**Background**

We make small automation units and sell them from a catalogue to packing-machine builders and small packing shops. They need a ceiling-hung three-arm delta picking robot that lifts light products from a belt, turns them and sets them in trays. We are a machine shop with a small assembly bench. Any mould we buy must open in two halves without slides, and two fitters assemble everything with hand tools.

**Goals**

- Carry 3 kg at full pace, and 10 kg at most, slowly.
- Make 100 picks a minute with 3 kg: up 25 mm, across 305 mm, down 25 mm, and back.
- Cover a working circle of 800 mm, with 200 mm of vertical stroke over the whole circle.
- Repeat a position within 0.1 mm.
- Turn the tool 360° each way. A product of 150 × 100 mm and 3 kg must turn 180° during one transfer.
- Supply the tool with vacuum, or air up to 6 bar, at every angle of turn.
- Keep the arms from falling when power fails.
- After a sideways knock against a box, be put right on the spot without spare parts.

**Constraints**

- 300 robots a year.
- Complete mass 70 kg at most; the fixed body must fit in a circle of 800 mm.
- Protection IP54, indoors.
- Single-phase 220 V, 2.7 kW, from a separate cabinet.
- The cell's frame has three pads at 120°, each 100 × 60 mm at most, with two M14 bolts 57 mm apart. The middle of each pair is 255 mm from the robot's centre.
- Tools fit ISO 9409-1-25-4-M4 and take air from an M5 port in the middle of that face. The cell supplies air by 6 mm tube.

## Design

**What the picks ask of a shoulder**

1. *Holding.* I allow 2.2 kg for the platform and 0.6 kg for half the forearms. With 10 kg that makes 12.8 kg, or 126 N. At the circle's rim, straight under one arm, that arm carries 1.08 times the load while nearly level: 126 × 1.08 × 0.26 m = 35 N m. Its own weight adds about 2, so 37 N m.
2. *Picking.* A transfer is 355 mm in 0.3 s, which takes 4 × 0.355 / 0.09 = 16 m/s². With 3 kg, 5.8 kg moves, and the push is 93 N. At mid-circle one arm takes two thirds of it at a lever of about 0.465 m: 29 N m, plus 7 for weight, the arm's own included. Arm and rotor have an inertia of about 0.12 kg m² at the shoulder and add 0.12 × 16 / 0.465 = 4, so picking takes 40 N m.

**Reaching the whole circle**

3. *Arm lengths.* Upper arms are 260 mm and forearms 650, on shoulders 138 from the centre. The arms travel from 35° up to 95° down.
   - The upper limit bites with the platform 294 mm out under an arm, where that arm's rods hang plumb: 650 − 149 = 501 mm below the shoulders.
   - At the far rim the lower limit gives 259 + √(650² − 458²) = 720 mm. The stroke is 219 mm.
   - A 550 mm forearm would leave 162 mm, and its joints would tilt 47° instead of 38°.
4. *Three drives in a pinwheel.* An in-line drive ends 305 mm from its arm's middle plane. Neighbouring shoulder axes cross 138 × tan 60° = 239 mm from their arms, so two drives pointing at one corner would collide. All three therefore point the same way round. The body fits in a circle of about 726 mm.

**Torque without heavy arms**

5. *Shoulder drive.* A 750 W servo gives 2.39 N m rated and 7.16 peak. Through a 21:1 planetary reducer, less 6%, that is 47 and 141 N m; the reducer is rated 160. At 10:1 the rated torque would be only 22 N m. Each servo has a spring-applied brake. The reducer's own output bearings carry the arm.
6. *Upper arm.* It is milled from 7075 aluminium, 45 mm wide. Pockets 38 mm deep, cut from one side, leave a truss and a 7 mm skin.
7. *Bracket and plate.* Each shoulder reducer sits in a sand-cast iron bracket under an 18.5 mm steel plate. Casting gives the foot, gussets and rough bore, and milling finishes the faces that locate. A dowel and a diamond pin place each bracket. Polyurethane buffers catch the arm 0.5° past its travel.

**Joints that let go in a knock**

8. *Open ball joints.* Captive rod ends would pass a side knock on to the rods. Here 14 mm steel balls sit in dry acetal cups that are open to one side, and springs across each rod pair hold them. Two springs of 51 N at each end give 102 N. Cup and socket reach 2 mm past the ball's equator, so force along the rod meets a backed wall. A side knock can lift the rod off, and it is hooked on again by hand. A half-held platform could strike someone, so a lost rod must cut the drives and drop the brakes at once. That need is missed: how to sense the loss has to be worked out and tested.
9. *Forearms.* Bought carbon tubes, 16 × 13 mm and 573 long, are bonded 21.5 mm deep into turned aluminium sockets. The tubes stop 0.5 mm short of the sockets' floors, so the bonding jig sets the length and not the saw.

**Turning the tool and feeding it air**

10. *Servo on the platform.* A telescopic shaft from the base would stretch from 501 mm to √(400² + 720²) = 824 mm and need two universal joints. A 400 W servo and 10:1 reducer on the platform weigh about 1.4 kg and cost 1.4 × 9.81 × 0.28 = 4 N m at a shoulder. I accept that.
11. *Torque.* The product's inertia is 3 × (0.15² + 0.10²) / 12 = 0.008 kg m². Half a turn in 0.3 s takes 140 rad/s², so 1.1 N m. The drive gives 6 rated and 18 peak. The peak speed needed is 1,200°/s, against 1,800.
12. *Air.* A hose wound on the 42 mm flange would pay out π × 42 × 2 = 264 mm over the full travel and could snag. A rotary union between the reducer's output bearings avoids this. Air leaves through the hollow screw that holds the tool flange.

**Keeping splashes out**

13. *Covers.* The drives are IP65 themselves, so the pods need only be splash covers. Shells, lids and centre cover are moulded in ABS. Openings run out to a rim or face the core, so two mould halves suffice. Brass sleeves take the screws' preload off the plastic. Foam gaskets are squeezed by about a third.
14. *Lines.* Power and encoder cables enter through two coded connectors on the plate and branch under the centre cover. Two 6 mm leads and the air tube plug in at a panel in that cover's window, pass a clamp, and follow the second arm and one rod in snap-in clips, with a free loop at each joint.

**Making the pieces**

- Milled: upper arms, hubs, adapters, shoulder rings, platform, motor mount, line clamp.
- Turned: sockets, cups, rollers, ball studs, cross pins, tool flange, flange screw.
- Plasma-cut, ground and milled: base plate. Sand-cast and milled: brackets.
- Moulded: ABS covers. Cut from sheet: socket panel and foam seals. Formed from wire: springs and yokes.

**Bought**

- Servos, reducers, carbon tubes, buffers, connectors, air fittings, clips, standoffs and fasteners. The wrist reducer is built to our drawing.

**Assembly and service**

1. Pin the brackets, fit their buffers and screw them under the plate.
2. Join reducer, adapter and servo on the bench, then bolt each drive into its bracket.
3. Plug in the servos; fit hubs, rings, connectors and socket panel.
4. Screw the lids under the plate, raise the shells and close the centre cover.
5. Fit the upper arms, rods and platform, then hook on the springs.
6. Lay in the flexing lines and set each zero with a pin.

Six screws release a shell, which drops straight down while its lid stays on the plate. The platform's air elbow must come out before the wrist reducer does.

**Check against the brief**

- 10 kg: torque met, 37 N m held against 47 rated. How long a closed pod bears the heat of holding it has to be worked out and tested.
- 100 picks a minute with 3 kg: to be tested. The 80 N m that the controller allows each shoulder is ample, but the closed pods limit heat. I estimate 75 W shed per pod and 120 picks a minute; the drives slow down beyond that.
- 800 mm circle, 200 mm stroke: met, 219 mm.
- 0.1 mm repeatability: missed. Even 3 arcmin of reducer backlash is 0.23 mm at the elbow if the load does not keep the teeth on one side. Low down at the rim opposite an arm, that arm's elbow moves along its rods at 0.64 of its own speed, and the tool at only 0.33 of its own: 260 × 0.64 / 0.33 = 504 mm per radian. Even 1 arcmin would be 0.15 mm there, so the shoulders need reducers without play, such as strain-wave gears, at a higher price; their ratio, torque and fit in the bracket must be checked. The test must show what play is left in all three arms together.
- 360° each way, and half a turn per transfer: met. Nothing winds up, and the product's 1.1 N m plus about 0.3 for the rotor stand against 6 rated.
- Vacuum or 6 bar at every angle: the way is open all round; leakage is to be tested. Worn union seals mean sending the reducer to its maker.
- Power failure: to be tested. Each shoulder has a brake, which must hold 37 / 21 = 1.8 N m at the motor. The tool's rotation has none.
- Side knock: to be tested. A blow along a rod does not release it. The drives yield to it instead: the controller limits each shoulder to 80 N m, twice what picking takes. Straight along a single rod that is 80 / (0.26 × 0.5) = 615 N at most, and its tube, taken at 60 GPa, buckles at about 2,500 N. A blow that twists the platform loads a pair's rods against each other without turning the arm, so the test must cover that too. It must also show that rods and reducers bear the jolt of the rotors' inertia, which no limit softens.
- IP54: to be tested.
- Mass: met, 62 kg of 70. Body circle: met, 726 mm of 800.
- Supply: to be tested. The motors' ratings add up to 3 × 750 + 400 = 2,650 W before losses, so all four cannot run at full power together. The controller caps the total draw at 2.7 kW, and the trials must show that the pace holds under that cap.
- Frame and tool patterns: met. The plate has pairs of 15.5 mm holes for M14, 57 mm apart and 255 mm out; the tool's face has four M4 on a 25 mm circle, a 16 mm pilot and the M5 port.
- Moulds without slides: met, as every opening runs out to a rim or faces the core.
- Hand assembly: not shown yet. The forces to press in cups, cross pins and dowels must be worked out, and two fitters must try a first build.
- 300 a year: not shown; machine hours and bench time per robot have to be added up.

**Lost rods and gear play hold up release**

The model that follows has neither the stop for a lost rod nor reducers without play, and cannot be released without both.

design.py (build123d, millimetres) builds the pieces and their assembly, and ends with product, the parts list, where each made piece names the folder of its shop programs. Its other words: bodies: what moves as one, the first standing still; joins: how the copies of a body hold; joints: a tree, each at 0 in the pose drawn; loops: pins that close a linkage; couples: gears, screws, belts and cables; springs: their two ends; cables: drawn only; order: each copy with the way it comes from, and how far; show: about six seconds of the product at work; stands: false if it is held, hung or bolted down; mounted: what a wall, door or bench holds; carries: the load of its use; yearly: how many are made in a year; spec: the ratings, loads, sizes and flows of such a product; drives: what moves each axis; tools: tool points with their payload; unit: two parts of one bought reducer or screw; tolerances: datums, sizes and fits that matter, by piece. Part 1 of 3:

FILE: design.py
"""Four-axis delta picking robot: 800 mm working circle, 3 kg rated, hung from three lugs."""

import functools
import math
from types import SimpleNamespace

from build123d import *


# ---- Skeleton. A limb's frame: x outward along its arm, y along the shoulder axis toward its pod, z up.
LIMBS = (0, 120, 240)
SHOULDER_R, UPPER_ARM, FOREARM, BALL_SPAN, PLATFORM_R = 138, 260, 650, 90, 57
PLATFORM_Z = 36  # the plane of its balls, above the tool flange's face
ARM_RISE = 3.5
ARM_UP, ARM_DOWN = 35, 95  # travel from level
ELBOW_R = SHOULDER_R + UPPER_ARM * math.cos(math.radians(ARM_RISE))
ROD_LEAN = math.degrees(math.asin((ELBOW_R - PLATFORM_R) / FOREARM))
SHOULDER_Z = PLATFORM_Z + FOREARM * math.cos(math.radians(ROD_LEAN)) - UPPER_ARM * math.sin(math.radians(ARM_RISE))

# ---- Threads, holes and fits
PITCH = {3: 0.5, 4: 0.7, 5: 0.8, 6: 1.0, 8: 1.25}
TAP_DRILL = {3: 2.5, 4: 3.3, 5: 4.2, 6: 5.0, 8: 6.8}
CLEAR = {3: 3.4, 4: 4.5, 5: 5.5, 6: 6.6, 8: 9.0}
COUNTERBORE = {3: 6.0, 4: 8.0, 5: 9.5, 6: 11.0, 8: 14.5}
CAP_HEAD = {1.6: (3, 1.5), 3: (5.5, 2.5), 4: (7, 3), 5: (8.5, 4), 6: (10, 5), 8: (13, 6)}  # ISO 4762: head, key
SINK_M3 = 6.72  # ISO 10642 head
G_EIGHTH, G_PITCH, G_DRILL = 9.728, 0.907, 8.8  # pipe thread G1/8
DRILL_POINT = 140
LEAD = 0.5  # lead-in of pilots and bores
SLIP = 0.04  # comes off a spigot's diameter
DRAFT = 0.5  # of the mouldings
# a diamond pin clocks what a pilot or a round dowel locates, and leaves its distance from that free; its shank ends just under the joint
DIAMOND_FLANK, DIAMOND_UNDER = 30, 0.2

# ---- Pod, about the shoulder axis: a splash cover over a drive that is sealed by itself. For service its six screws are undone and the shell is lowered; the lid stays on the plate
POD_HALF, POD_FRONT, POD_END, POD_BOTTOM = 83, 32, 316, -82
POD_BOW, POD_CORNER, POD_EDGE, POD_WALL = 170, 50, 6, 3
FLOOR_HALF, FLOOR_TAPER, FLOOR_END, FLOOR_CORNER = 74, 5, 290, 24
BEVEL, BEVEL_BLEND = 33, 5  # of the lower edge, from upright
SEAM_Z, SEAM_GAP = 57.3, 1.4
LID_TOP, LID_BEVEL, LID_FRONT = 94, 8, 124
CHEEK_TIP, CHEEK_FOOT, CHEEK_GAP = 69, 82, 0.3  # the lid runs on under the lug, with a slanted end
CHEEK_RIB = 7  # stiffens that end from inside
SLOT_HALF, SLOT_R = 61, 70  # the shell's opening round the shoulder ring
STANDOFF_L, STANDOFF_AF, INSERT_L, INSERT_D, BOSS_D = 140, 7, 8, 5, 10
PLATE_POSTS = [(-56, 113), (56, 113)]  # the shell hangs from the plate here
LID_POSTS = [(x, y) for y in (190, 245) for x in (-47, 47)]
FUNNEL_D, FUNNEL_MOUTH, FUNNEL_DEPTH = 8.5, 12, 3  # in plate and lid: they find the standoffs' tops as the shell rises
GUIDES_Y, GUIDE_W, GUIDE_T, GUIDE_H, GUIDE_GAP = (150, 215), 5, 2, 6, 0.3  # ribs of the lid that centre the shell's rim
TAB_SCREWS, TAB_W, TAB_TIP, TAB_LEAD = [(-70, 115), (70, 115)], 15, 108, 1  # two tabs of the lid are screwed under the plate
TAB_RIB_AT, TAB_RIB_H, TAB_RIB_END = 6, 9, 150  # a rib beside each screw carries the lid's weight and the strip gasket's push
WELL_D, WELL_FLOOR = 9, 3  # screw wells of lid and centre cover
SLEEVE_D, SLEEVE_FLANGE, SLEEVE_T = 6, 8, 1  # a flanged brass sleeve in each well and tab takes the screw's preload off the plastic
NOTCH_Y, NOTCH_W, NOTCH_Z = 102, 22, 46  # cable way from the centre into a pod
GROMMET_T, GROMMET_SQUEEZE, GROMMET_SLIT = 8, 2.5, 0.4  # the leads are laid in through the slit
GROMMET_HOLES = [(67.5, 8), (55.5, 6)]  # height and diameter
SEAL_W, LID_SEAL_W, SEAL_T = 4, 3.2, 2  # gaskets of centre cover, panel and lid, squeezed 30%
STRIP_L, STRIP_H, STRIP_T = 164, 9, 3  # gasket between lid and plate, squeezed 33%

# ---- Base plate
PLATE_Z, PLATE_T = 76, 18.5  # underside above the shoulder axes
PLATE_R, PAD_FRONT, PAD_BACK = 133, 31, 122
LUG_ANGLE, LUG_REACH, LUG_CORNER, PLATE_FILLET = 17, 278, 18, 10
MOUNT_R, MOUNT_SPAN, MOUNT_D = 255, 57, 15.5  # for M14 cap screws; the frame's pads, 100 x 60 at most, leave the pods' screws free
LIFT_AT = (115, -10)  # threads for three M8 eye bolts
BRACKET_SCREWS = [(x, y) for x in (-54, 54) for y in (49, 65, 85)]
BRACKET_DOWELS = [(-25, 55), (25, 55)]
PLATE_BORE_DEPTH, PLATE_TAP = 10, 10
CONNECTOR_AT, CONNECTOR_TURN, CONNECTOR_SPAN = (-18, -17), 40, 51
CONNECTOR_CUT, CONNECTOR_HOLES = (48, 35, 5), (70, 32)  # panel cut-out of size 6B
EARTH_AT, LUG_T, WASHER_T = (26, -64), 1, 0.5
EARTH_PAD = 12  # a spot face one washer deep, masked and left bare

# ---- Centre cover: it carries no wiring, and its window seals against the socket panel
COVER_CORNERS = [(94, 30), (53.5, 30), (53.5, 120)]
COVER_FLAT_Y, COVER_DEPTH, COVER_WALL, COVER_ROUND = -89, 42, 3, 5
COVER_SCREW = (72, 10)

# ---- Socket panel, on three posts under the base plate: x toward the second arm
PANEL_D, PANEL_T, PANEL_DROP, PANEL_TURN, PANEL_CIRCLE = 92, 2.66, 35, 100, 72
WINDOW_D = PANEL_D - 2 * SEAL_W
POWER_AT, ENCODER_AT, AIR_AT = ((14, y) for y in (24, 0, -24))
OUTLET_TURN, OUTLET_DROP = -5, 22  # the way the angled plugs point, and their axis below the panel
M12_BODY, M12_NOSE, M12_BACK, M12_REACH = 16, 7, 12, 34
M12_FLATS, FLATS_PLAY = 14.5, 0.2  # two flats on each socket and in its hole keep it from turning
BUTTON_AT, BUTTON_D, BUTTON_BACK = (-10, 17), 7, 13  # brake release button
BATTERY_AT, BATTERY_D, BATTERY_BACK, BATTERY_TURN = (-15, -10), 20, 25, 40  # the encoders' cell is changed from below
PANEL_PLAY = 0.4  # of what is mounted in it

# ---- Tool air: a G1/8 inlet on the plate, a 6 mm tube beside the leads, a rotary union in the wrist, and an M5 port in the middle of the tool's face
PIPE_D, PIPE_L, PIPE_HEX, PORT_L = 14, 44, 6, 6.5
TUBE_FITTING, FITTING_L, ELBOW_H, AIR_BORE = 10.5, 18, 16, 4
WRIST_BORE, TOOL_PORT, TOOL_PORT_TAP = 3, 5, 5  # the air's way from the tube's end to the tool, and the thread that it ends in
# the tube ends in a long elbow, whose neck passes through the platform and seals on the reducer's case
OUTLET_THREAD, OUTLET_STUD, OUTLET_NECK, OUTLET_NECK_L, OUTLET_WAY = 6, 3.5, 8, 22, 9
OUTLET_AF, OUTLET_HEX, OUTLET_CORNER = 10, 4, 32

# ---- Drive bracket, from its front face
BRACKET_Y, BRACKET_HALF, BRACKET_WALL, BRACKET_DEPTH = 37, 72, 42, 56
BRACKET_ROOM, GUSSET_END, CAST_DRAFT, CAST_FILLET = 63, -10, 1.5, 3
SEAT_D, LIP_D, LIP_T = 120, 80, 15.5
BRACKET_TAP, DOWEL_DEPTH = 18, 10
# the second dowel is a diamond pin: it is pressed down to its hole's floor, and the plate traps its larger shank
BRACKET_PIN = SimpleNamespace(head=8, play=0.03, land=1.8, shank=10, tight=0.02, sunk=DOWEL_DEPTH, proud=10)
DOG_ANGLE, DOG_HALF = 180 + (ARM_DOWN - ARM_UP) / 2, 12  # the hub's stop dog is a sector; in mid-range it points at the robot's centre
DOG_R, DOG_T, DOG_ROOT, TRACK_R = 56, 14, 3.5, 57
# a buffer gives 3 deg under the drive's peak torque, and stops a runaway of 50 J within the reducer's 480 N m
BUFFER_L, BUFFER_W, BUFFER_T, OVERTRAVEL = 32, 16, 14, 0.5
# a pin in the nest's floor keeps it against the nest's end; its slot lets it shorten without loading the pin
BUFFER_PIN_D, BUFFER_PIN_L, BUFFER_PIN_SUNK, BUFFER_PIN_AT = 4, 20, 8, (0, BUFFER_L / 2 - 6)
BUFFER_SLOT, BUFFER_TIGHT = 4, 0.2
NEST_ROOM = 3.5  # at each side of a buffer, for it to swell
STOP_ANGLE = (ARM_UP + ARM_DOWN) / 2 + DOG_HALF + OVERTRAVEL
ZERO_AT, ZERO_D, ZERO_DEPTH = (47, 22), 6, 12  # mastering: a 6 mm pin goes through arm and ring into the bracket when the arm is level

# ---- Shoulder ring
RING_T, RING_BORE, RING_SCREW_R, RING_SUNK, RING_GAP = 5.5, 80, 62.5, 3.2, 2.8
RING_RELIEF = 4  # the bracket's threads begin this far in, so that the ring's screws stretch over two diameters
RING_SEAL_W, RING_SEAL_T = 4, 4  # the shell's opening squeezes it 30% against the ring

# ---- Bought drives: z along the shaft
POWER_PLUG, SMALL_PLUG, PANEL_PLUG = (18, 26, 14), (13, 15, 9), (9, 10, 8)  # across, along its lead, high
SOCKET_H, PLUG_WALL, PLUG_TIGHT, PLUG_NOZZLE, LIP_SQUEEZE = 6, 2.5, 0.05, 5, 0.25
# power and signal: the plug, its place on the servo's side, and the way its lead leaves
BIG_SERVO = SimpleNamespace(frame=80, flat=50, corner=106, flange=8, pilot=70, pilot_h=3, circle=90, screw=5, shaft=19, shaft_l=35,
                            stator=88, brake=36, encoder=24, cap=76, rotor=42, journal=20, bearing=(42, 12),
                            power=(POWER_PLUG, (0, -45), 0), signal=(SMALL_PLUG, (0, -136), 0))
SMALL_SERVO = SimpleNamespace(frame=55, flat=31, corner=73, flange=6, pilot=40, pilot_h=2.5, circle=63, screw=4, shaft=9, shaft_l=20,
                              stator=74, brake=0, encoder=16, cap=0, rotor=26, journal=10, bearing=(26, 8),
                              power=(SMALL_PLUG, (3.5, -35), -90), signal=(SMALL_PLUG, (-7, -79), 0))
# size 90 flange reducer: output 63 with 7 x M6 and a dowel on 50, pilot 90, rim 118 with 8 holes on 109
BIG_GEAR = SimpleNamespace(ratio=21, output=63, proud=6, nose=90, nose_l=24, rim=118, rim_t=7, body=92, length=82, spigot=44,
                           rim_circle=109, rim_holes=8, out_circle=50, out_screw=6, out_depth=12, out_relief=0, out_bore=31.5, dowel=6, back_circle=60,
                           bearing=(60, 80, 10), bearings_at=(14, 38), seal=6, carrier_l=66, sun=14, neck=25, collet=(40, 86, 104), clamp=(5, 12, 14.5), motor_at=110)
# size 42 flange reducer, which its maker builds to drawing: output 28 with a central M8 behind a relief and two pin holes on 21, pilot 42, rim 70 with 6 holes on 61
SMALL_GEAR = SimpleNamespace(ratio=10, output=28, proud=2.5, nose=42, nose_l=6.5, rim=70, rim_t=3.5, body=42, length=42, spigot=0,
                             rim_circle=61, rim_holes=6, out_circle=21, out_screw=8, out_depth=19, out_relief=7, out_bore=0, dowel=4, back_circle=0,
                             bearing=(25, 37, 7), bearings_at=(7, 25), seal=4, carrier_l=39, sun=6, neck=14, collet=(26, 43, 55), clamp=(4, 10, 8.5), motor_at=62)
# its rotary union lies between the output's sealed bearings: a gallery in the case, a seal on each side, and a cross hole in the output's hardened, ground journal
UNION_Z = (sum(SMALL_GEAR.bearings_at) + SMALL_GEAR.bearing[2]) / 2
UNION_D, UNION_GALLERY, UNION_GROOVE, UNION_WALL = 29.9, 3.2, 2.2, 0.75  # diameter of gallery and grooves, their widths, the wall between them
UNION_SEALS = [UNION_Z + side * ((UNION_GALLERY + UNION_GROOVE) / 2 + UNION_WALL) for side in (-1, 1)]
UNION_PLAY, UNION_SEAL_W, UNION_SQUEEZE = 0.2, 1.6, 0.35
UNION_RELIEF = (34, 0.2)  # diameter and depth: the case bears on the bearings' outer rings only
UNION_FLAT, UNION_TAP = 20, 4  # the port's face from the axis, and its thread
WEEP_AT, WEEP_D = (-15.8, 5.2), 1.5  # air that passes a seal leaves beside the port, and never reaches the gears' grease
OUTPUT_Y = 47  # the shoulder reducer's output face
SEAT_DEPTH = OUTPUT_Y + BIG_GEAR.proud + BIG_GEAR.nose_l - BRACKET_Y
ADAPTER_W, ADAPTER_L, ADAPTER_GRIP, ADAPTER_TAP = 82, BIG_GEAR.motor_at - BIG_GEAR.length, 10, 14
KEY_X, KEY_Z = BIG_GEAR.clamp[2], BIG_GEAR.length - sum(BIG_GEAR.collet[1:]) / 2  # the collet's screw is reached here
KEY_PLUG, KEY_TAP = 6, 7.5  # the thread ends short of the bore, so the plug can't fall in

# ---- Upper arm: x from shoulder to elbow, y up, z toward its pockets
ARM_W, TIP_W, HUB_R, NOSE_R, ARM_EDGE = 45, 42, 38, 10.5, 0.8
ARM_BACK = [(-4, 38), (110, 44.5), (259, 21)]
ARM_BELLY = [(16, -35), (125, -2), (246, 2.4)]
NOSE_FROM, NOSE_TO, BROW_R, THROAT_R = 33, 225, 5, 9  # where the nose's round begins and ends
TIP_STEP = [(239, 26), (234, 3)]
TRUSS = [(45, -24), (69, 45), (83, -12), (119.5, 44), (141.5, 0), (184.5, 37), (216, 4.5), (252, 23)]
RIB, RIM, POCKET_R, POCKET_DEPTH = 5, 3, 5, 38
ARM_PILOT, ARM_PILOT_L, ARM_GRIP, ARM_DOWEL_DEPTH = 32, 4, 11.5, 11
HUB_L, HUB_CUP = OUTPUT_Y - ARM_W / 2, 5
HUB_SCREWS = [45 * k for k in range(1, 8)]  # the dowel takes the eighth place

# ---- Ball joints and forearms
BALL_D, NECK_D, STUD_AF, STUD_HEX, STUD_CONE = 14, 7, 12, 6, 10
STUD_THREAD, STUD_SHANK, STUD_TAP = 8, 14, 17  # tightened to 16 N m, 12 kN
STUD_RELIEF = (6.4, 2.5, 1)  # diameter, length, radius of its corners
STUD_REACH = (BALL_SPAN - TIP_W) / 2
BALL_END = 6.7  # from the centre to the small flat where the grinding wheel runs out
HEAD_D, SOCKET_D, SOCKET_L, SOCKET_CHAMFER, SOCKET_BLEND = 25, 20, 60, 1.5, 6
SCOOP_FROM, SCOOP_R = 11, 14  # the open side is flat this far, then sweeps out
CUP_D, CUP_H, CUP_PLAY, CUP_TIGHT, CUP_CHAMFER = 16.5, 6.5, 0.15, 0.09, 0.8  # pressed in, the cup has 0.06 of play left
CUP_LIP = 2  # cup and socket reach past the ball's equator, so the rod's force has a backed wall to bear on and can't lift them off
CUP_RELIEF = 6  # the ball's pole is left free
FOOT_D, FOOT_H, FOOT_PLAY = 11, 9.5, 0.1  # the cup's foot, in a step of the seat
EJECTOR = 4  # a screw in this thread pushes a worn cup out
TUBE_D, TUBE_BORE, TUBE_LAP, BOND = 16, 13, 22, 0.2  # bore, lap and glue line
TUBE_END_GAP = 0.5  # the tube's sawn ends stop short of the sockets' floors, so that the bonding jig alone sets a rod's length
PIN_D, PIN_AT = 5, 31
PIN_TIGHT, PIN_TAP, PIN_CHAMFER = 0.03, 9, 0.3
ROLLER_D, ROLLER_L, ROLLER_PLAY, GROOVE_D, GROOVE_W = 13, 8, 0.1, 8, 2
PIN_L = SOCKET_D + 2 * ROLLER_L + 4 * ROLLER_PLAY
GROOVE_AT, GROOVE_FLANK, ROLLER_CHAMFER = -1.5, 0.25, 0.3  # the groove lies toward the socket, so that the inner spring clears the motor mount
ROLLER_X = SOCKET_D / 2 + ROLLER_PLAY + ROLLER_L / 2
SPRING_X = ROLLER_X + GROOVE_AT
SPRING_D, SPRING_WIRE, SPRING_COILS = 10, 1.6, 27
SPRING_FREE = 58.5  # 51 N as fitted
# the wire yoke from roller to spring is a C, whose mouth of 7.5 clicks over the groove's floor
YOKE_R, YOKE_NOSE, YOKE_L, YOKE_WRAP = (GROOVE_D + SPRING_WIRE) / 2, 3.2, 8, 175
SPRING_END = YOKE_L + YOKE_NOSE - SPRING_WIRE
SPRING_L = BALL_SPAN - 2 * SPRING_END

# ---- Platform, about the plane of its balls
DECK_TOP, DECK_BOTTOM, DECK_FLAT, DECK_BLEND = 7.5, -11.5, 41, 12
EAR_R, EAR_BOTTOM, SLOPE_FROM = PLATFORM_R + 7, -5, 43
EAR_POCKET = (44, 28, 8, 10)  # place, length, width, depth
DECK_TAP = 10
WRIST_TURN = 150  # the servo's plugs face the third limb
OUTPUT_Z = DECK_BOTTOM - SMALL_GEAR.rim_t - SMALL_GEAR.nose_l - SMALL_GEAR.proud
MOUNT_H = OUTPUT_Z + SMALL_GEAR.motor_at - DECK_TOP
MOUNT_PILOT_L = 12
MOUNT_FLATS = 68  # across the bevels of its corners, which the springs pass at the working circle's rim
FLANGE_D, FLANGE_T, FLANGE_CUP, BOSS_OUT, BOSS_H = 42, 10, 2, 31.5, 4
# the boss is the tool's face to ISO 9409-1-25-4-M4: pilot 16 H7, 4 x M4 and a 4 H7 pin hole on 25, all blind
TOOL_PILOT, TOOL_PILOT_L, TOOL_CIRCLE, TOOL_TAP, TOOL_DOWEL, TOOL_DOWEL_DEPTH = 16, 4, 25, 8, 4, 6
# one M8 under the pilot clamps the flange, and stretches through the output's relief; its cup centres it, and two diamond pins drive it
FLANGE_GRIP, FLANGE_SCREW_L, FLANGE_DOWEL_DEPTH = 3.5, 20, 7
# the screw is hollow, carries the tool's port in its head, and is tightened to 16 N m, 10 kN
SCREW_COLLAR, SCREW_COLLAR_T, SCREW_AF, SCREW_HEAD_H, SCREW_BEVEL = 14, 2, 9, 4.4, 0.3
SHANK_D, SHANK_L, SHANK_LEAD, WAIST_D, WAIST_FILLET = 8.6, 6.2, 30, 6.4, 1.2  # a cone leads the plain shank into its O-ring
SHANK_RING, SHANK_SEAT, SHANK_SEAT_L = (8.5, 1.5), 11, 2.2  # this O-ring, in the output's mouth, shuts off the thread; squeezed 20%
FLANGE_PIN = SimpleNamespace(head=SMALL_GEAR.dowel, play=0.02, land=1, shank=SMALL_GEAR.dowel, tight=0.01, sunk=FLANGE_DOWEL_DEPTH - 1, proud=4)
FLANGE_PIN_ZONE = 0.02  # position of both pins' holes from the cup that centres the flange
WRIST_ZERO_R = 39  # mastering: a gauge on the tool's face pins into this hole under the second ear, in line with the tool's pin hole

# ---- Connectors of size 6B, with M32 glands
HOUSING, HOUSING_FLANGE, HOOD_H, HOOD_TOP = (60, 43, 27), (80, 43, 4), 49, (38, 37)
HOOD_SHOULDER = 20

# ---- Two leads to the rotation servo, and the air tube
WRIST_LEAD, LEAD_SPAN, LEAD_OFF, LEAD_TURN = 6, 7.5, 13.5, -60
ROD_CLIPS, ARM_CLIPS = (165, 285, 405, 525), (119, 185)  # the arm's are screwed into nodes of the truss
CLIP_RISE, CLIP_SEAT, CLIP_REACH, CLIP_SLIT = 6, 3, 10, 4
ARM_CLIP_Z, ARM_CLIP_TAP = 16, 12.5
MOUNT_CLIP, MOUNT_CLIP_TAP = (-13, 25.5), 6.5
LOOP_OUT, LOOP_PAST = 50, 15  # the elbow's loop stands this far outside the ball, and past it along the rod

# ---- Clamp of these three lines: two like halves on two posts under the base plate, in line with the plugs and beside the second shoulder's axis
CLAMP_R, CLAMP_TURN, CLAMP_POST_L, CLAMP_SCREWS = 123, PANEL_TURN + OUTLET_TURN, 50, [(0, -18), (0, 18)]
CLAMP_L, CLAMP_W, CLAMP_T, CLAMP_CORNER = 46, 16, 9, 3.5
CLAMP_SPAN, CLAMP_GROOVE, CLAMP_SQUEEZE = 9, 6.35, 0.4  # screwed face to face, the halves squeeze each line so much
CLAMP_GRIP, CLAMP_FLARE = 8, 24  # each groove is straight so far, and opens toward both mouths on this radius


# ---------------------------------------------------------------- Sketches and cutters that several pieces share

FLIP = Rot(180, 0, 0)


def polar(r, angle):
    return r * math.cos(math.radians(angle)), r * math.sin(math.radians(angle))


def turn(point, angle):
    c, s = polar(1, angle)
    return point[0] * c - point[1] * s, point[0] * s + point[1] * c


def circle_of(d, count, start=0):
    return [polar(d / 2, start + 360 * k / count) for k in range(count)]


def corners_of(length, width):
    return [(x * length / 2, y * width / 2) for x, y in ((1, 1), (-1, 1), (-1, -1), (1, -1))]


def lean(height, angle=DRAFT):
    return height * math.tan(math.radians(angle))


def polygon(points, plane=Plane.XY):
    return plane * Face(Wire.make_polygon([(x, y, 0) for x, y in points]))


def half_section(points):
    """(radius, z) points, to be revolved about z."""
    return polygon(points, Plane.XZ)


def steps(*rows):
    """Half section of a solid of steps: (diameter, from z, to z), in order along the axis."""
    return half_section([(0, rows[0][1]), *((d / 2, z) for d, *ends in rows for z in ends), (0, rows[-1][2])])


def drill_depth(d, thread):
    """Full-diameter depth of the tap drill under a thread that deep."""
    return thread + 3 * PITCH[d]


def point_of(d):
    return d / 2 / math.tan(math.radians(DRILL_POINT / 2))


@functools.cache
def drilled(d, depth):
    with BuildPart() as hole:
        revolve(half_section([(0, 0), (d / 2, 0), (d / 2, -depth), (0, -depth - point_of(d))]), Axis.Z)
    return hole.part


@functools.cache
def tapped(d, depth):
    with BuildPart() as hole:
        revolve(steps((d, 0, -depth)), Axis.Z)
        add(drilled(TAP_DRILL[d], drill_depth(d, depth)))
    return hole.part


@functools.cache
def counterbored(d, sunk, depth):
    with BuildPart() as hole:
        revolve(steps((COUNTERBORE[d], 0, -sunk), (CLEAR[d], -sunk, -depth)), Axis.Z)
    return hole.part


@functools.cache
def countersunk(depth):
    r = CLEAR[3] / 2
    with BuildPart() as hole:
        revolve(half_section([(0, 0), (SINK_M3 / 2, 0), (r, r - SINK_M3 / 2), (r, -depth), (0, -depth)]), Axis.Z)
    return hole.part


@functools.cache
def bored(d, depth):
    """A flat-bottomed seat with its lead-in."""
    with BuildPart() as hole:
        revolve(half_section([(0, 0), (d / 2 + LEAD, 0), (d / 2, -LEAD), (d / 2, -depth), (0, -depth)]), Axis.Z)
    return hole.part


@functools.cache
def funnel():
    """Seat for a standoff's top."""
    r, mouth = FUNNEL_D / 2, FUNNEL_MOUTH / 2
    with BuildPart() as hole:
        revolve(half_section([(0, 0), (mouth, 0), (r, r - mouth), (r, -FUNNEL_DEPTH), (0, -FUNNEL_DEPTH)]), Axis.Z)
    return hole.part


def top(z, points=((0, 0),)):
    return Locations(*(Pos(x, y, z) for x, y in points))


def under(z, points=((0, 0),)):
    return Locations(*(Pos(x, y, z) * FLIP for x, y in points))


def cut(tool):
    add(tool, mode=Mode.SUBTRACT)


def hexagon(across_flats, z=0):
    return polygon(circle_of(across_flats / math.cos(math.radians(30)), 6), Plane.XY.offset(z))


def clipped_square(side, across_corners, z=0):
    h, c = side / 2, across_corners / math.sqrt(2) - side / 2
    return polygon([turn(p, 90 * k) for k in range(4) for p in ((h, -c), (h, c))], Plane.XY.offset(z))


# ---------------------------------------------------------------- Base

def in_limb(points):
    """Points about the shoulder axis, on the base plate, for all three limbs."""
    return [turn((SHOULDER_R + x, y), limb) for limb in LIMBS for x, y in points]


CONNECTORS = [tuple(a + b for a, b in zip(CONNECTOR_AT, turn((0, side * CONNECTOR_SPAN / 2), CONNECTOR_TURN))) for side in (-1, 1)]
CONNECTOR_SCREWS = [(x + u, y + v) for x, y in CONNECTORS for u, v in (turn(p, CONNECTOR_TURN) for p in corners_of(*CONNECTOR_HOLES))]
MOUNT_HOLES = [turn((MOUNT_R, side * MOUNT_SPAN / 2), limb + LUG_ANGLE) for limb in LIMBS for side in (-1, 1)]
COVER_SCREWS = [turn(COVER_SCREW, limb) for limb in LIMBS]
LIFT_HOLES = [turn(LIFT_AT, limb) for limb in LIMBS]
PANEL_POSTS = circle_of(PANEL_CIRCLE, 3)
AIR_PORT = turn(AIR_AT, PANEL_TURN)
CLAMP_POSTS = [turn((CLAMP_R + x, y), CLAMP_TURN) for x, y in CLAMP_SCREWS]
UNDERSIDE_TAPS = [*COVER_SCREWS, *(turn(p, PANEL_TURN) for p in PANEL_POSTS), EARTH_AT, *CLAMP_POSTS, *in_limb(TAB_SCREWS)]


def plate_outline():
    c, s = polar(1, LUG_ANGLE)
    lug = [((LUG_REACH - y * s) / c, y) for y in (PAD_FRONT, PAD_BACK)]
    root, heel = ((math.sqrt(PLATE_R**2 - y**2), y) for y in (PAD_FRONT, PAD_BACK))
    with BuildSketch() as outline:
        with BuildLine():
            for limb in LIMBS:
                Polyline(*(turn(p, limb) for p in (root, *lug, heel)))
                RadiusArc(turn(heel, limb), turn(root, limb + 120), -PLATE_R)
        make_face()
        fillet([v for v in outline.vertices() if math.hypot(v.X, v.Y) > 2 * PLATE_R - 10], LUG_CORNER)
        fillet([v for v in outline.vertices() if abs(math.hypot(v.X, v.Y) - PLATE_R) < 0.1], PLATE_FILLET)
    return outline.sketch


def connector_cutouts():
    with BuildSketch() as cutouts:
        with Locations(*CONNECTORS):
            RectangleRounded(*CONNECTOR_CUT, rotation=CONNECTOR_TURN)
    return cutouts.sketch


def make_base_plate():
    with BuildPart() as plate:
        extrude(plate_outline(), PLATE_T, dir=(0, 0, 1))
        extrude(connector_cutouts(), PLATE_T, mode=Mode.SUBTRACT)
        with top(PLATE_T, MOUNT_HOLES):
            Hole(MOUNT_D / 2)
        with top(PLATE_T, in_limb(BRACKET_SCREWS)):
            cut(counterbored(8, PLATE_BORE_DEPTH, PLATE_T))
        with top(PLATE_T, in_limb(BRACKET_DOWELS)):
            Hole(8 / 2)
        with top(PLATE_T, in_limb(PLATE_POSTS)):
            cut(counterbored(4, PLATE_BORE_DEPTH, PLATE_T))
        with top(PLATE_T, CONNECTOR_SCREWS):
            cut(tapped(4, PLATE_TAP))
        with under(0, UNDERSIDE_TAPS):
            cut(tapped(4, PLATE_TAP + 1))
        with under(0, in_limb(PLATE_POSTS)):
            cut(funnel())
        with under(0, [EARTH_AT]):
            Hole(EARTH_PAD / 2, WASHER_T)
        with top(PLATE_T, LIFT_HOLES):
            Hole(8 / 2)
        with top(PLATE_T, [AIR_PORT]):
            Hole(G_EIGHTH / 2)
    return plate.part


def bracket_casting(stock=0):
    """The wall with its foot and two gussets; stock lies on the front and top faces."""
    half, high = BRACKET_HALF + lean(stock, CAST_DRAFT), PLATE_Z + stock + lean(BRACKET_DEPTH + stock, CAST_DRAFT)
    with BuildPart() as casting:
        with BuildSketch(Plane.XY.offset(stock)):
            with BuildLine():
                Polyline((half, 0), (half, high), (-half, high), (-half, 0))
                ThreePointArc((-half, 0), (0, -half), (half, 0))
            make_face()
        extrude(amount=BRACKET_DEPTH + stock, dir=(0, 0, -1), taper=CAST_DRAFT)
        with BuildPart(mode=Mode.SUBTRACT) as room:
            with BuildSketch(Plane.XY.offset(-BRACKET_WALL)):
                with Locations((0, -BRACKET_ROOM)):
                    RectangleRounded(2 * BRACKET_ROOM, 4 * BRACKET_ROOM, 2 * CAST_FILLET)
            extrude(amount=BRACKET_WALL, dir=(0, 0, -1), taper=-CAST_DRAFT)
            fillet(room.edges().group_by(Axis.Z)[-1], CAST_FILLET)
        slope = [(BRACKET_ROOM - 2 * CAST_FILLET, -BRACKET_DEPTH), (GUSSET_END, -BRACKET_WALL), (-2 * half, -BRACKET_WALL), (-2 * half, -BRACKET_DEPTH)]
        extrude(polygon(slope, Plane.YZ), 2 * half, both=True, mode=Mode.SUBTRACT)
    return casting.part


# each buffer lies along the dog's way, with its -y end where the dog's flank arrives
BUFFER_SEATS = [Rot(0, 0, 180 + side * STOP_ANGLE) * Pos(DOG_R - BUFFER_W / 2, side * BUFFER_L / 2) * Rot(0, 0, 90 - 90 * side) for side in (-1, 1)]
BUFFER_PINS = [tuple((seat * Pos(*BUFFER_PIN_AT)).position)[:2] for seat in BUFFER_SEATS]


def sector(r, middle, half):
    with BuildSketch() as outline:
        with BuildLine():
            Polyline(polar(r, middle - half), (0, 0), polar(r, middle + half))
            CenterArc((0, 0), r, middle - half, 2 * half)
        make_face()
    return outline.sketch


def stop_track():
    """The dog's track in the bracket's lip, with a nest for a buffer at each end."""
    with BuildSketch() as track:
        add(sector(TRACK_R, 180, STOP_ANGLE))
        Circle(LIP_D / 2)
        for seat in BUFFER_SEATS:
            with Locations(seat * Pos(0, -NEST_ROOM / 2)):
                RectangleRounded(BUFFER_W + 2 * NEST_ROOM, BUFFER_L + NEST_ROOM, NEST_ROOM)
    return track.sketch


RING_SCREWS = circle_of(2 * RING_SCREW_R, 4, 45)
RIM_SCREWS = circle_of(BIG_GEAR.rim_circle, BIG_GEAR.rim_holes, 22.5)
RING_TAP, RIM_TAP = 11, 11


def make_drive_bracket():
    def on_top(points):
        return Locations(*(Pos(x, PLATE_Z, BRACKET_Y - y) * Rot(-90, 0, 0) for x, y in points))

    with BuildPart() as bracket:
        add(bracket_casting())
        split(bisect_by=Plane.XZ.offset(-PLATE_Z))
        with under(-BRACKET_DEPTH):
            cut(bored(SEAT_D, BRACKET_DEPTH - SEAT_DEPTH))
        with under(-SEAT_DEPTH):
            cut(bored(BIG_GEAR.nose, SEAT_DEPTH - LIP_T))
        extrude(stop_track(), LIP_T, dir=(0, 0, -1), mode=Mode.SUBTRACT)
        with top(-LIP_T, BUFFER_PINS):
            cut(drilled(BUFFER_PIN_D, BUFFER_PIN_SUNK + 1))
        with under(-SEAT_DEPTH, RIM_SCREWS):
            cut(tapped(5, RIM_TAP))
        with top(0, RING_SCREWS):
            cut(tapped(3, RING_TAP))
            Hole(CLEAR[3] / 2, RING_RELIEF)
        with top(0, [ZERO_AT]):
            cut(drilled(ZERO_D, ZERO_DEPTH))
        with on_top(BRACKET_SCREWS):
            cut(tapped(8, BRACKET_TAP))
        with on_top(BRACKET_DOWELS[:1]):
            cut(drilled(8, DOWEL_DEPTH + 1))
        with on_top(BRACKET_DOWELS[1:]):
            Hole(BRACKET_PIN.shank / 2, BRACKET_PIN.sunk)
    return bracket.part


def make_stop_buffer():
    with BuildPart() as buffer:
        Box(BUFFER_W, BUFFER_L, BUFFER_T, align=(Align.CENTER, Align.CENTER, Align.MIN))
        with BuildSketch():
            with Locations(Pos(*BUFFER_PIN_AT) * Pos(0, -BUFFER_SLOT / 2)):
                SlotCenterToCenter(BUFFER_SLOT, BUFFER_PIN_D - BUFFER_TIGHT, rotation=90)
        extrude(amount=BUFFER_T, mode=Mode.SUBTRACT)
    return buffer.part


ADAPTER_SCREWS = circle_of(BIG_GEAR.back_circle, 4)
SERVO_SCREWS = circle_of(BIG_SERVO.circle, 4, 45)
ADAPTER_KEY_WAY, KEY_DEPTH = Pos(KEY_X, ADAPTER_W / 2, KEY_Z) * Rot(-90, 0, 0), 30


def make_motor_adapter():
    """z = 0 lies on the reducer; the servo sits on the underside."""
    with BuildPart() as adapter:
        extrude(clipped_square(ADAPTER_W, BIG_SERVO.corner), ADAPTER_L, dir=(0, 0, -1))
        cut(bored(BIG_GEAR.spigot, ADAPTER_L))
        with under(-ADAPTER_L):
            cut(bored(BIG_SERVO.pilot, BIG_SERVO.pilot_h + LEAD))
        with under(-ADAPTER_L, ADAPTER_SCREWS):
            cut(counterbored(5, ADAPTER_L - ADAPTER_GRIP, ADAPTER_L))
        with under(-ADAPTER_L, SERVO_SCREWS):
            cut(tapped(5, ADAPTER_TAP))
        with Locations(ADAPTER_KEY_WAY):
            cut(tapped(KEY_PLUG, KEY_TAP))
            cut(drilled(TAP_DRILL[KEY_PLUG], KEY_DEPTH))
    return adapter.part


def slot_outline(inset, high=PLATE_Z):
    """The shell's U-shaped opening, smaller by inset; its sides lean with the shell's draft."""
    r, half = SLOT_R - inset, SLOT_HALF - inset
    low = -math.sqrt(r**2 - half**2)
    wide = half + lean(high - low)
    with BuildSketch() as outline:
        with BuildLine():
            Polyline((half, low), (wide, high), (-wide, high), (-half, low))
            ThreePointArc((-half, low), (0, -r), (half, low))
        make_face()
    return outline.sketch


def make_shoulder_ring():
    with BuildPart() as ring:
        extrude(slot_outline(RING_GAP, PLATE_Z - CHEEK_GAP), RING_T, dir=(0, 0, 1))
        with top(RING_T):
            cut(bored(RING_BORE, RING_T))
        with top(RING_T, RING_SCREWS):
            cut(counterbored(3, RING_SUNK, RING_T))
        with top(RING_T, [ZERO_AT]):
            Hole(CLEAR[ZERO_D] / 2)
    return ring.part


def make_ring_gasket():
    with BuildPart() as gasket:
        extrude(slot_outline(RING_GAP - RING_SEAL_W), RING_SEAL_T, dir=(0, 0, 1))
        extrude(slot_outline(RING_GAP, PLATE_Z + 1), RING_SEAL_T, dir=(0, 0, 1), mode=Mode.SUBTRACT)
    return gasket.part


def cover_outline(inset=0):
    with BuildSketch() as outline:
        Polygon(*(turn(p, limb) for limb in LIMBS for p in ((COVER_CORNERS[0][0], COVER_FLAT_Y), *COVER_CORNERS)), align=None)
        fillet(outline.vertices(), COVER_ROUND)
        if inset:
            offset(amount=-inset)
    return outline.sketch


def notch_section(grow=0, high=PLATE_Z + 1):
    """The cable way, as (y, z) about the shoulder axis."""
    with BuildSketch() as notch:
        half = NOTCH_W / 2 + grow
        Polygon((NOTCH_Y - half, NOTCH_Z - grow), (NOTCH_Y + half, NOTCH_Z - grow), (NOTCH_Y + half + lean(high - NOTCH_Z, 1), high),
                (NOTCH_Y - half - lean(high - NOTCH_Z, 1), high), align=None)
        fillet(notch.vertices().group_by(Axis.Y)[0], 6 + grow)
    return notch.sketch


def cover_body(wall=0):
    """The centre cover's outside, or with wall the room in it."""
    with BuildPart() as body:
        extrude(cover_outline(wall), COVER_DEPTH - wall, dir=(0, 0, -1), taper=DRAFT)
        if not wall:
            fillet(body.edges().group_by(Axis.Z)[0], COVER_WALL)
    return body.part


def make_centre_cover():
    """z = 0 lies on the plate's underside: the bosses bear on it, the rim stops short for its gasket."""
    r, high = WELL_D / 2 + COVER_WALL - 0.5, COVER_DEPTH - COVER_WALL
    with BuildPart() as cover:
        add(cover_body())
        cut(cover_body(COVER_WALL))
        extrude(cover_outline(-1), SEAM_GAP, dir=(0, 0, -1), mode=Mode.SUBTRACT)
        with top(0, COVER_SCREWS):
            Cone(r + lean(high), r, high, align=(Align.CENTER, Align.CENTER, Align.MAX))
        with under(-COVER_DEPTH, COVER_SCREWS):
            cut(screw_well(COVER_DEPTH))
        for limb in LIMBS:
            extrude(Rot(0, 0, limb) * Pos(COVER_CORNERS[1][0], 0, -PLATE_Z) * (Plane.YZ * notch_section()), COVER_WALL + 1, both=True, mode=Mode.SUBTRACT)
        with under(-COVER_DEPTH):
            Hole(WINDOW_D / 2, COVER_WALL + 1)
    return cover.part


def socket_hole():
    with BuildSketch() as hole:
        Circle((M12_BODY + PANEL_PLAY) / 2)
        Rectangle(2 * M12_BODY, M12_FLATS + FLATS_PLAY, mode=Mode.INTERSECT)
    return hole.sketch


def panel_outline():
    with BuildSketch() as outline:
        Circle(PANEL_D / 2)
        with Locations(*PANEL_POSTS):
            Circle(CLEAR[4] / 2, mode=Mode.SUBTRACT)
        with Locations(POWER_AT, ENCODER_AT):
            add(socket_hole(), rotation=OUTLET_TURN, mode=Mode.SUBTRACT)
        for place, d in ((AIR_AT, PIPE_D), (BUTTON_AT, BUTTON_D), (BATTERY_AT, BATTERY_D)):
            with Locations(place):
                Circle((d + PANEL_PLAY) / 2, mode=Mode.SUBTRACT)
    return outline.sketch


def make_socket_panel():
    with BuildPart() as panel:
        extrude(panel_outline(), PANEL_T, dir=(0, 0, 1))
    return panel.part


def clamp_outline():
    with BuildSketch() as outline:
        RectangleRounded(CLAMP_W, CLAMP_L, CLAMP_CORNER)
    return outline.sketch


GROOVE_RISE = (CLAMP_GROOVE - WRIST_LEAD + CLAMP_SQUEEZE) / 2  # of a groove's axis above the face where the halves meet
CLAMP_GROOVES = [n * CLAMP_SPAN for n in (-1, 0, 1)]


def clamp_groove():
    grip, flare = CLAMP_GRIP / 2, math.degrees(math.asin(CLAMP_W / 2 / CLAMP_FLARE))
    with BuildPart() as groove:
        with BuildLine(Plane.XZ) as axis:
            CenterArc((-grip, GROOVE_RISE - CLAMP_FLARE), CLAMP_FLARE, 90 + flare, -flare)
            Line((-grip, GROOVE_RISE), (grip, GROOVE_RISE))
            CenterArc((grip, GROOVE_RISE - CLAMP_FLARE), CLAMP_FLARE, 90, -flare)
        path = axis.wire()
        with BuildSketch(Plane(path @ 0, x_dir=(path % 0).cross(Vector(0, 1, 0)), z_dir=path % 0)):
            Circle(CLAMP_GROOVE / 2)
        sweep(path=path)
    return groove.part


def make_line_clamp():
    """One half: z = 0 lies on the other, and the lines run along x."""
    with BuildPart() as clamp:
        extrude(clamp_outline(), CLAMP_T, dir=(0, 0, -1))
        with Locations(*((0, y) for y in CLAMP_GROOVES)):
            cut(clamp_groove())
        with top(0, CLAMP_SCREWS):
            Hole(CLEAR[4] / 2)
    return clamp.part


def make_panel_gasket():
    return sleeve(WINDOW_D, PANEL_D, 0, SEAL_T)


def make_cover_gasket():
    """On the cover's rim, from one grommet to the next."""
    with BuildSketch() as band:
        add(cover_outline((COVER_WALL - SEAL_W) / 2))
        add(cover_outline((COVER_WALL + SEAL_W) / 2), mode=Mode.SUBTRACT)
        with Locations(*(Rot(0, 0, limb) * Pos(COVER_CORNERS[1][0], NOTCH_Y) for limb in LIMBS)):
            Rectangle(3 * SEAL_W, NOTCH_W + 2 * GROMMET_SQUEEZE + 1, mode=Mode.SUBTRACT)
    with BuildPart() as gasket:
        extrude(band.faces().sort_by(Axis.X)[-1], SEAL_T, dir=(0, 0, 1))
    return gasket.part


def screw_well(depth):
    r, floor = WELL_D / 2, WELL_FLOOR - depth
    with BuildPart() as well:
        revolve(half_section([(0, 0), (r + lean(-floor), 0), (r, floor), (SLEEVE_D / 2, floor), (SLEEVE_D / 2, -depth), (0, -depth)]), Axis.Z)
    return well.part


def grommet_outline():
    with BuildSketch() as outline:
        add(notch_section(GROMMET_SQUEEZE, PLATE_Z + GROMMET_SQUEEZE))
        for z, d in GROMMET_HOLES:
            with Locations((NOTCH_Y, z)):
                Circle(d / 2, mode=Mode.SUBTRACT)
                Rectangle(GROMMET_SLIT, PLATE_Z, align=(Align.CENTER, Align.MIN), mode=Mode.SUBTRACT)
    return Pos(-NOTCH_Y, -PLATE_Z) * outline.sketch


def make_grommet():
    with BuildPart() as grommet:
        extrude(grommet_outline(), GROMMET_T, dir=(0, 0, 1))
    return grommet.part


# ---------------------------------------------------------------- Pods

def pod_plan(inset=0, z=0):
    """Outline of a pod from above, smaller by inset."""
    half, front, bow = POD_HALF - inset, POD_FRONT + inset, POD_BOW - inset
    centre = POD_END - POD_BOW
    shoulder = centre + math.sqrt(bow**2 - half**2)
    with BuildSketch(Plane.XY.offset(z)) as plan:
        with BuildLine():
            Polyline((-half, shoulder), (-half, front), (half, front), (half, shoulder))
            ThreePointArc((half, shoulder), (0, centre + bow), (-half, shoulder))
        make_face()
        fillet(plan.vertices().group_by(Axis.Y)[-1], POD_CORNER - inset)
        fillet(plan.vertices().group_by(Axis.Y)[0], max(POD_EDGE - inset, 1))
    return plan.sketch


def floor_plan(inset, z):
    """Outline of the bevel at the pod's underside, smaller by inset; it runs on past the front."""
    centre, radius = POD_END - POD_BOW, FLOOR_END - (POD_END - POD_BOW) - inset
    with BuildSketch(Plane.XY.offset(z)) as plan:
        def side(y):
            return FLOOR_HALF - lean(y - POD_FRONT, FLOOR_TAPER) - inset / math.cos(math.radians(FLOOR_TAPER))
        Polygon((side(0), 0), (side(2 * POD_END), 2 * POD_END), (-side(2 * POD_END), 2 * POD_END), (-side(0), 0), align=None)
        with BuildSketch(mode=Mode.INTERSECT):
            with BuildLine():
                Polyline((-radius, centre), (-radius, 0), (radius, 0), (radius, centre))
                ThreePointArc((radius, centre), (0, centre + radius), (-radius, centre))
            make_face()
        fillet(plan.vertices().group_by(Axis.Y)[-1], FLOOR_CORNER - inset)
    return plan.sketch

@functools.cache
def pod_body(wall=0, high=PLATE_Z):
    """The pod's outside up to high, or with wall the room in it: upright sides that meet a deepening bevel."""
    low = POD_BOTTOM + wall
    inset = wall / math.cos(math.radians(BEVEL)) - lean(wall, BEVEL)
    with BuildPart() as body:
        loft([pod_plan(wall - lean(z), z) for z in (low - 1, high)], ruled=True)
        with BuildPart(mode=Mode.INTERSECT):
            loft([floor_plan(inset - lean(z - low, BEVEL), z) for z in (low, high + 1)], ruled=True)
        creases = [e for e in body.edges() if e.bounding_box().max.Z < -20]
        fillet(creases, BEVEL_BLEND - wall)
    return body.part


def lid_seat(side):
    """What the shell leaves free for the lid on that side, as (y, z)."""
    tip, foot = (CHEEK_TIP, CHEEK_FOOT) if side > 0 else (LID_FRONT - 1, LID_FRONT)
    rise = (foot - tip) / (PLATE_Z - SEAM_Z)
    return [(tip - CHEEK_GAP - rise, PLATE_Z + 1), (foot - CHEEK_GAP, SEAM_Z), (POD_END + 9, SEAM_Z), (POD_END + 9, PLATE_Z + 1)]


POST_TOP = PLATE_Z + FUNNEL_DEPTH
BOSS_TOP = POST_TOP - STANDOFF_L


def make_pod_shell():
    floor = POD_BOTTOM + POD_WALL
    with BuildPart() as shell:
        add(pod_body())
        cut(pod_body(POD_WALL, PLATE_Z + 1))
        for side in (-1, 1):
            extrude(polygon(lid_seat(side), Plane.YZ), POD_HALF + 5, dir=(side, 0, 0), mode=Mode.SUBTRACT)
        extrude(Plane.XZ.offset(-POD_FRONT) * slot_outline(0, PLATE_Z + 1), 2 * POD_WALL, both=True, mode=Mode.SUBTRACT)
        extrude(Plane.YZ.offset(-POD_HALF) * notch_section(), 2 * POD_WALL, both=True, mode=Mode.SUBTRACT)
        with top(floor, PLATE_POSTS + LID_POSTS):
            Cone(BOSS_D / 2, BOSS_D / 2 - lean(BOSS_TOP - floor, 1), BOSS_TOP - floor, align=(Align.CENTER, Align.CENTER, Align.MIN))
        with top(BOSS_TOP, PLATE_POSTS + LID_POSTS):
            Hole(INSERT_D / 2, INSERT_L)
        with top(BOSS_TOP - INSERT_L, PLATE_POSTS + LID_POSTS):
            core = BOSS_TOP - INSERT_L - floor
            Cone(INSERT_D / 2 - lean(core, 1) - 0.3, INSERT_D / 2 - 0.3, core, align=(Align.CENTER, Align.CENTER, Align.MAX), mode=Mode.SUBTRACT)
    return shell.part


LID_LOW, CHEEK_TOP = SEAM_Z + SEAM_GAP, PLATE_Z - CHEEK_GAP


@functools.cache
def lid_body(wall=0, low=LID_LOW):
    """The lid's outside over the pod's whole length, or with wall the room under it."""
    brim = LID_TOP - LID_BEVEL - lean(wall, 22.5)
    def inset(z):
        return wall - lean(SEAM_Z) + lean(z - LID_LOW)
    with BuildPart() as body:
        loft([pod_plan(inset(low), low), pod_plan(inset(brim), brim), pod_plan(inset(brim) + LID_TOP - wall - brim, LID_TOP - wall)], ruled=True)
    return body.part


def lid_room(low=LID_LOW - 1):
    """All that lies inside the skirt: up to the roof behind the front wall, up to the plate before it."""
    back = LID_FRONT + POD_WALL
    side = [(0, low), (POD_END + 9, low), (POD_END + 9, LID_TOP), (back + lean(LID_TOP - CHEEK_TOP, 1), LID_TOP), (back, CHEEK_TOP), (0, CHEEK_TOP)]
    with BuildPart() as room:
        add(lid_body(POD_WALL, low))
        extrude(polygon(side, Plane.YZ), POD_HALF + 5, both=True, mode=Mode.INTERSECT)
        rib = [(POD_HALF, CHEEK_FOOT), (POD_HALF, back), (POD_HALF - POD_WALL - CHEEK_RIB, back), (POD_HALF - POD_WALL - CHEEK_RIB, back - 2 * CHEEK_RIB), (POD_HALF - POD_WALL, CHEEK_FOOT)]
        extrude(polygon(rib, Plane.XY.offset(CHEEK_TOP)), POD_WALL - 0.5, dir=(0, 0, -1), mode=Mode.SUBTRACT)
    return room.part


def lid_guide():
    """A rib in the skirt, whose tapered end reaches into the shell; x = 0 lies on the skirt's inner face."""
    tip, brim = SEAM_Z - GUIDE_H, LID_TOP - LID_BEVEL - 1
    section = [(-GUIDE_W, LID_TOP - POD_WALL), (LEAD - GUIDE_W, tip), (-GUIDE_T, tip), (-GUIDE_GAP, SEAM_Z - 1), (-GUIDE_GAP, LID_LOW), (1, LID_LOW), (1, brim)]
    with BuildPart() as rib:
        extrude(polygon(section, Plane.XZ), GUIDE_T, both=True)
        root, end = GUIDE_T / 2, GUIDE_T / 2 - lean(LID_TOP - tip)
        extrude(polygon([(-end, tip), (end, tip), (root, LID_TOP), (-root, LID_TOP)], Plane.YZ), GUIDE_W, both=True, mode=Mode.INTERSECT)
    return rib.part


TAB_LOW = PLATE_Z - WELL_FLOOR


def lid_tab():
    """It reaches from the front wall under the plate; a chamfer leads it in."""
    back = LID_FRONT + POD_WALL / 2
    section = [(TAB_TIP, TAB_LOW), (back, TAB_LOW), (back, PLATE_Z), (TAB_TIP + TAB_LEAD, PLATE_Z), (TAB_TIP, PLATE_Z - TAB_LEAD)]
    with BuildPart() as tab:
        extrude(polygon(section, Plane.YZ), TAB_W / 2, both=True)
        with top(PLATE_Z, [(0, TAB_SCREWS[0][1])]):
            Hole(SLEEVE_D / 2)
    return tab.part


def tab_rib():
    """Under a tab, and on behind the front wall up to the roof."""
    low, roof, wall = TAB_LOW - TAB_RIB_H, LID_TOP - POD_WALL / 2, LID_FRONT + POD_WALL / 2
    section = [(TAB_TIP + TAB_LEAD, TAB_LOW), (LID_FRONT - POD_WALL, low), (LID_FRONT + 2 * POD_WALL, low), (TAB_RIB_END, roof), (wall, roof), (wall, TAB_LOW)]
    with BuildPart() as rib:
        extrude(polygon(section, Plane.YZ), GUIDE_T, both=True)
        root, end = GUIDE_T / 2, GUIDE_T / 2 - lean(roof - low)
        extrude(polygon([(-end, low), (end, low), (root, roof), (-root, roof)], Plane.XZ), TAB_RIB_END, both=True, mode=Mode.INTERSECT)
    return rib.part


def make_pod_lid():
    def front(z):
        return LID_FRONT + lean(z - CHEEK_TOP), z
    outer = [(0, SEAM_Z), (CHEEK_FOOT, SEAM_Z), (CHEEK_FOOT, LID_LOW), (CHEEK_TIP + 1, CHEEK_TOP - 1), (CHEEK_TIP + 1, CHEEK_TOP), front(CHEEK_TOP), front(LID_TOP + 1), (0, LID_TOP + 1)]
    inner = [(0, SEAM_Z), front(SEAM_Z), front(LID_TOP + 1), (0, LID_TOP + 1)]
    with BuildPart() as lid:
        add(lid_body())
        for side, section in ((1, outer), (-1, inner)):
            extrude(polygon(section, Plane.YZ), POD_HALF + 5, dir=(side, 0, 0), mode=Mode.SUBTRACT)
        cut(lid_room())
        r, high = WELL_D / 2 + POD_WALL - 0.5, LID_TOP - POD_WALL - PLATE_Z
        with top(PLATE_Z, LID_POSTS):
            Cone(r, r + lean(high, 1), high, align=(Align.CENTER, Align.CENTER, Align.MIN))
        with top(LID_TOP, LID_POSTS):
            cut(screw_well(LID_TOP - POST_TOP))
        with under(PLATE_Z, LID_POSTS):
            cut(funnel())
        inward = POD_WALL - lean(SEAM_Z)
        sides = [Pos(side * (POD_HALF - inward), y) * Rot(0, 0, 90 - 90 * side) for side in (-1, 1) for y in GUIDES_Y]
        with Locations(*sides, Pos(0, POD_END - inward) * Rot(0, 0, 90)):
            add(lid_guide())
        with Locations(*((x, 0) for x, _ in TAB_SCREWS)):
            add(lid_tab())
        with Locations(*((x - math.copysign(TAB_RIB_AT, x), 0) for x, _ in TAB_SCREWS)):
            add(tab_rib())
    return lid.part


def make_lid_gasket():
    edge = -lean(SEAM_Z)
    with BuildPart() as gasket:
        extrude(pod_plan(edge), SEAL_T, dir=(0, 0, 1))
        extrude(pod_plan(edge + LID_SEAL_W), SEAL_T, dir=(0, 0, 1), mode=Mode.SUBTRACT)
        ends = [(-2 * POD_HALF, 0), (2 * POD_HALF, 0), (2 * POD_HALF, CHEEK_FOOT), (0, CHEEK_FOOT), (0, LID_FRONT), (-2 * POD_HALF, LID_FRONT)]
        extrude(polygon(ends), SEAL_T, dir=(0, 0, 1), mode=Mode.SUBTRACT)
    return gasket.part


def make_strip_gasket():
    with BuildPart() as gasket:
        Box(STRIP_L, STRIP_H, STRIP_T, align=(Align.CENTER, Align.CENTER, Align.MIN))
    return gasket.part


# ---------------------------------------------------------------- Upper arm

def arm_outline():
    def nose(angle):
        x, y = polar(NOSE_R, angle)
        return UPPER_ARM + x, y
    back, belly = ((*polar(HUB_R, math.degrees(math.atan2(arc[0][1], arc[0][0]))),) for arc in (ARM_BACK, ARM_BELLY))
    throat = ARM_BELLY[2][0] - 6, ARM_BELLY[2][1] + 0.5
    with BuildSketch() as outline:
        with BuildLine():
            ThreePointArc(back, *ARM_BACK[1:])
            Line(ARM_BACK[2], nose(NOSE_FROM))
            ThreePointArc(nose(NOSE_FROM), nose(-45), nose(NOSE_TO))
            Line(nose(NOSE_TO), throat)
            ThreePointArc(throat, ARM_BELLY[1], belly)
            ThreePointArc(belly, (-HUB_R, 0), back)
        make_face()
        fillet(outline.vertices().sort_by_distance((*ARM_BACK[2], 0))[0], BROW_R)
        fillet(outline.vertices().sort_by_distance((*throat, 0))[0], THROAT_R)
    return outline.sketch


def arm_pockets():
    """Triangles between the ribs of the truss: the places of the corner radius's centre, grown by that radius."""
    with BuildSketch() as cores:
        add(arm_outline())
        offset(amount=-RIM - POCKET_R)
        Circle(HUB_R + POCKET_R, mode=Mode.SUBTRACT)
        for a, b in zip(TRUSS, TRUSS[1:]):
            with Locations(((a[0] + b[0]) / 2, (a[1] + b[1]) / 2)):
                Rectangle(math.dist(a, b), RIB + 2 * POCKET_R, rotation=math.degrees(math.atan2(b[1] - a[1], b[0] - a[0])), mode=Mode.SUBTRACT)
    with BuildSketch() as pockets:
        for core in cores.faces():
            if core.center().X < TIP_STEP[1][0]:
                add(Face(core.outer_wire().offset_2d(POCKET_R)))
    return pockets.sketch


def tip_plane():
    """At the step where the arm narrows: x runs toward the nose, y across the arm, z along the step."""
    (x0, y0), (x1, y1) = TIP_STEP
    along = Vector(x1 - x0, y1 - y0, 0).normalized()
    return Plane((x0, y0, 0), x_dir=(-along.Y, along.X, 0), z_dir=along)


def clip_seat(x):
    """On the arm's back at x: z stands out of it, x runs toward the elbow."""
    back = Edge.make_three_point_arc(*ARM_BACK)
    t = min((k / 1000 for k in range(1001)), key=lambda t: abs((back @ t).X - x))
    along = back % t
    return Plane(back @ t + (0, 0, ARM_CLIP_Z), x_dir=along, z_dir=(-along.Y, along.X, 0)).location


ARM_CLIP_SEATS = [clip_seat(x) for x in ARM_CLIPS]
ARM_SCREWS = [polar(BIG_GEAR.out_circle / 2, a) for a in HUB_SCREWS]
ARM_DOWEL = (BIG_GEAR.out_circle / 2, 0)


def make_upper_arm():
    step = (ARM_W - TIP_W) / 2
    with BuildPart() as arm:
        extrude(arm_outline(), ARM_W / 2, both=True)
        chamfer(arm.faces().filter_by(Plane.XY).edges(), ARM_EDGE)
        for side in (-1, 1):
            relief = [(0, side * ARM_W / 2), (step, side * TIP_W / 2), (60, side * TIP_W / 2), (60, side * ARM_W / 2)]
            extrude(polygon(relief, tip_plane()), 60, both=True, mode=Mode.SUBTRACT)
        extrude(Plane.XY.offset(ARM_W / 2) * arm_pockets(), POCKET_DEPTH, dir=(0, 0, -1), mode=Mode.SUBTRACT)
        with top(ARM_W / 2, ARM_SCREWS):
            cut(counterbored(6, ARM_W - ARM_GRIP, ARM_W))
        with under(-ARM_W / 2):
            cut(bored(ARM_PILOT, ARM_PILOT_L + 1))
        with under(-ARM_W / 2, [ARM_DOWEL]):
            cut(drilled(BIG_GEAR.dowel, ARM_DOWEL_DEPTH))
        for face in (top(TIP_W / 2, [(UPPER_ARM, 0)]), under(-TIP_W / 2, [(UPPER_ARM, 0)])):
            with face:
                Hole(STUD_THREAD / 2, STUD_TAP)
                Hole(TAP_DRILL[STUD_THREAD] / 2)
        with under(-ARM_W / 2, [ZERO_AT]):
            Hole(ZERO_D / 2)
        with Locations(*ARM_CLIP_SEATS):
            Hole(4 / 2, ARM_CLIP_TAP)
    return arm.part


def hub_outline():
    with BuildSketch() as outline:
        Circle(HUB_R)
        add(sector(DOG_R, DOG_ANGLE, DOG_HALF))
        fillet([v for v in outline.vertices() if abs(math.hypot(v.X, v.Y) - HUB_R) < 0.1 and v.X < 0], DOG_ROOT)
    return outline.sketch


def make_arm_hub():
    """z = 0 lies on the reducer's output; the rim cups it and carries the stop dog."""
    spigot = (ARM_PILOT - SLIP) / 2
    with BuildPart() as hub:
        extrude(Plane.XY.offset(-HUB_CUP) * hub_outline(), DOG_T, dir=(0, 0, 1))
        end = HUB_L + ARM_PILOT_L
        with top(DOG_T - HUB_CUP):
            Cylinder(HUB_R, HUB_L + HUB_CUP - DOG_T, rotation=(0, 0, DOG_ANGLE), align=(Align.CENTER, Align.CENTER, Align.MIN))
        revolve(half_section([(0, HUB_L), (spigot, HUB_L), (spigot, end - LEAD), (spigot - LEAD, end), (0, end)]), Axis.Z)
        with under(-HUB_CUP):
            cut(bored(BIG_GEAR.output, HUB_CUP))
        with top(HUB_L, ARM_SCREWS):
            Hole(CLEAR[6] / 2)
        with top(HUB_L, [ARM_DOWEL]):
            Hole(BIG_GEAR.dowel / 2)
    return hub.part
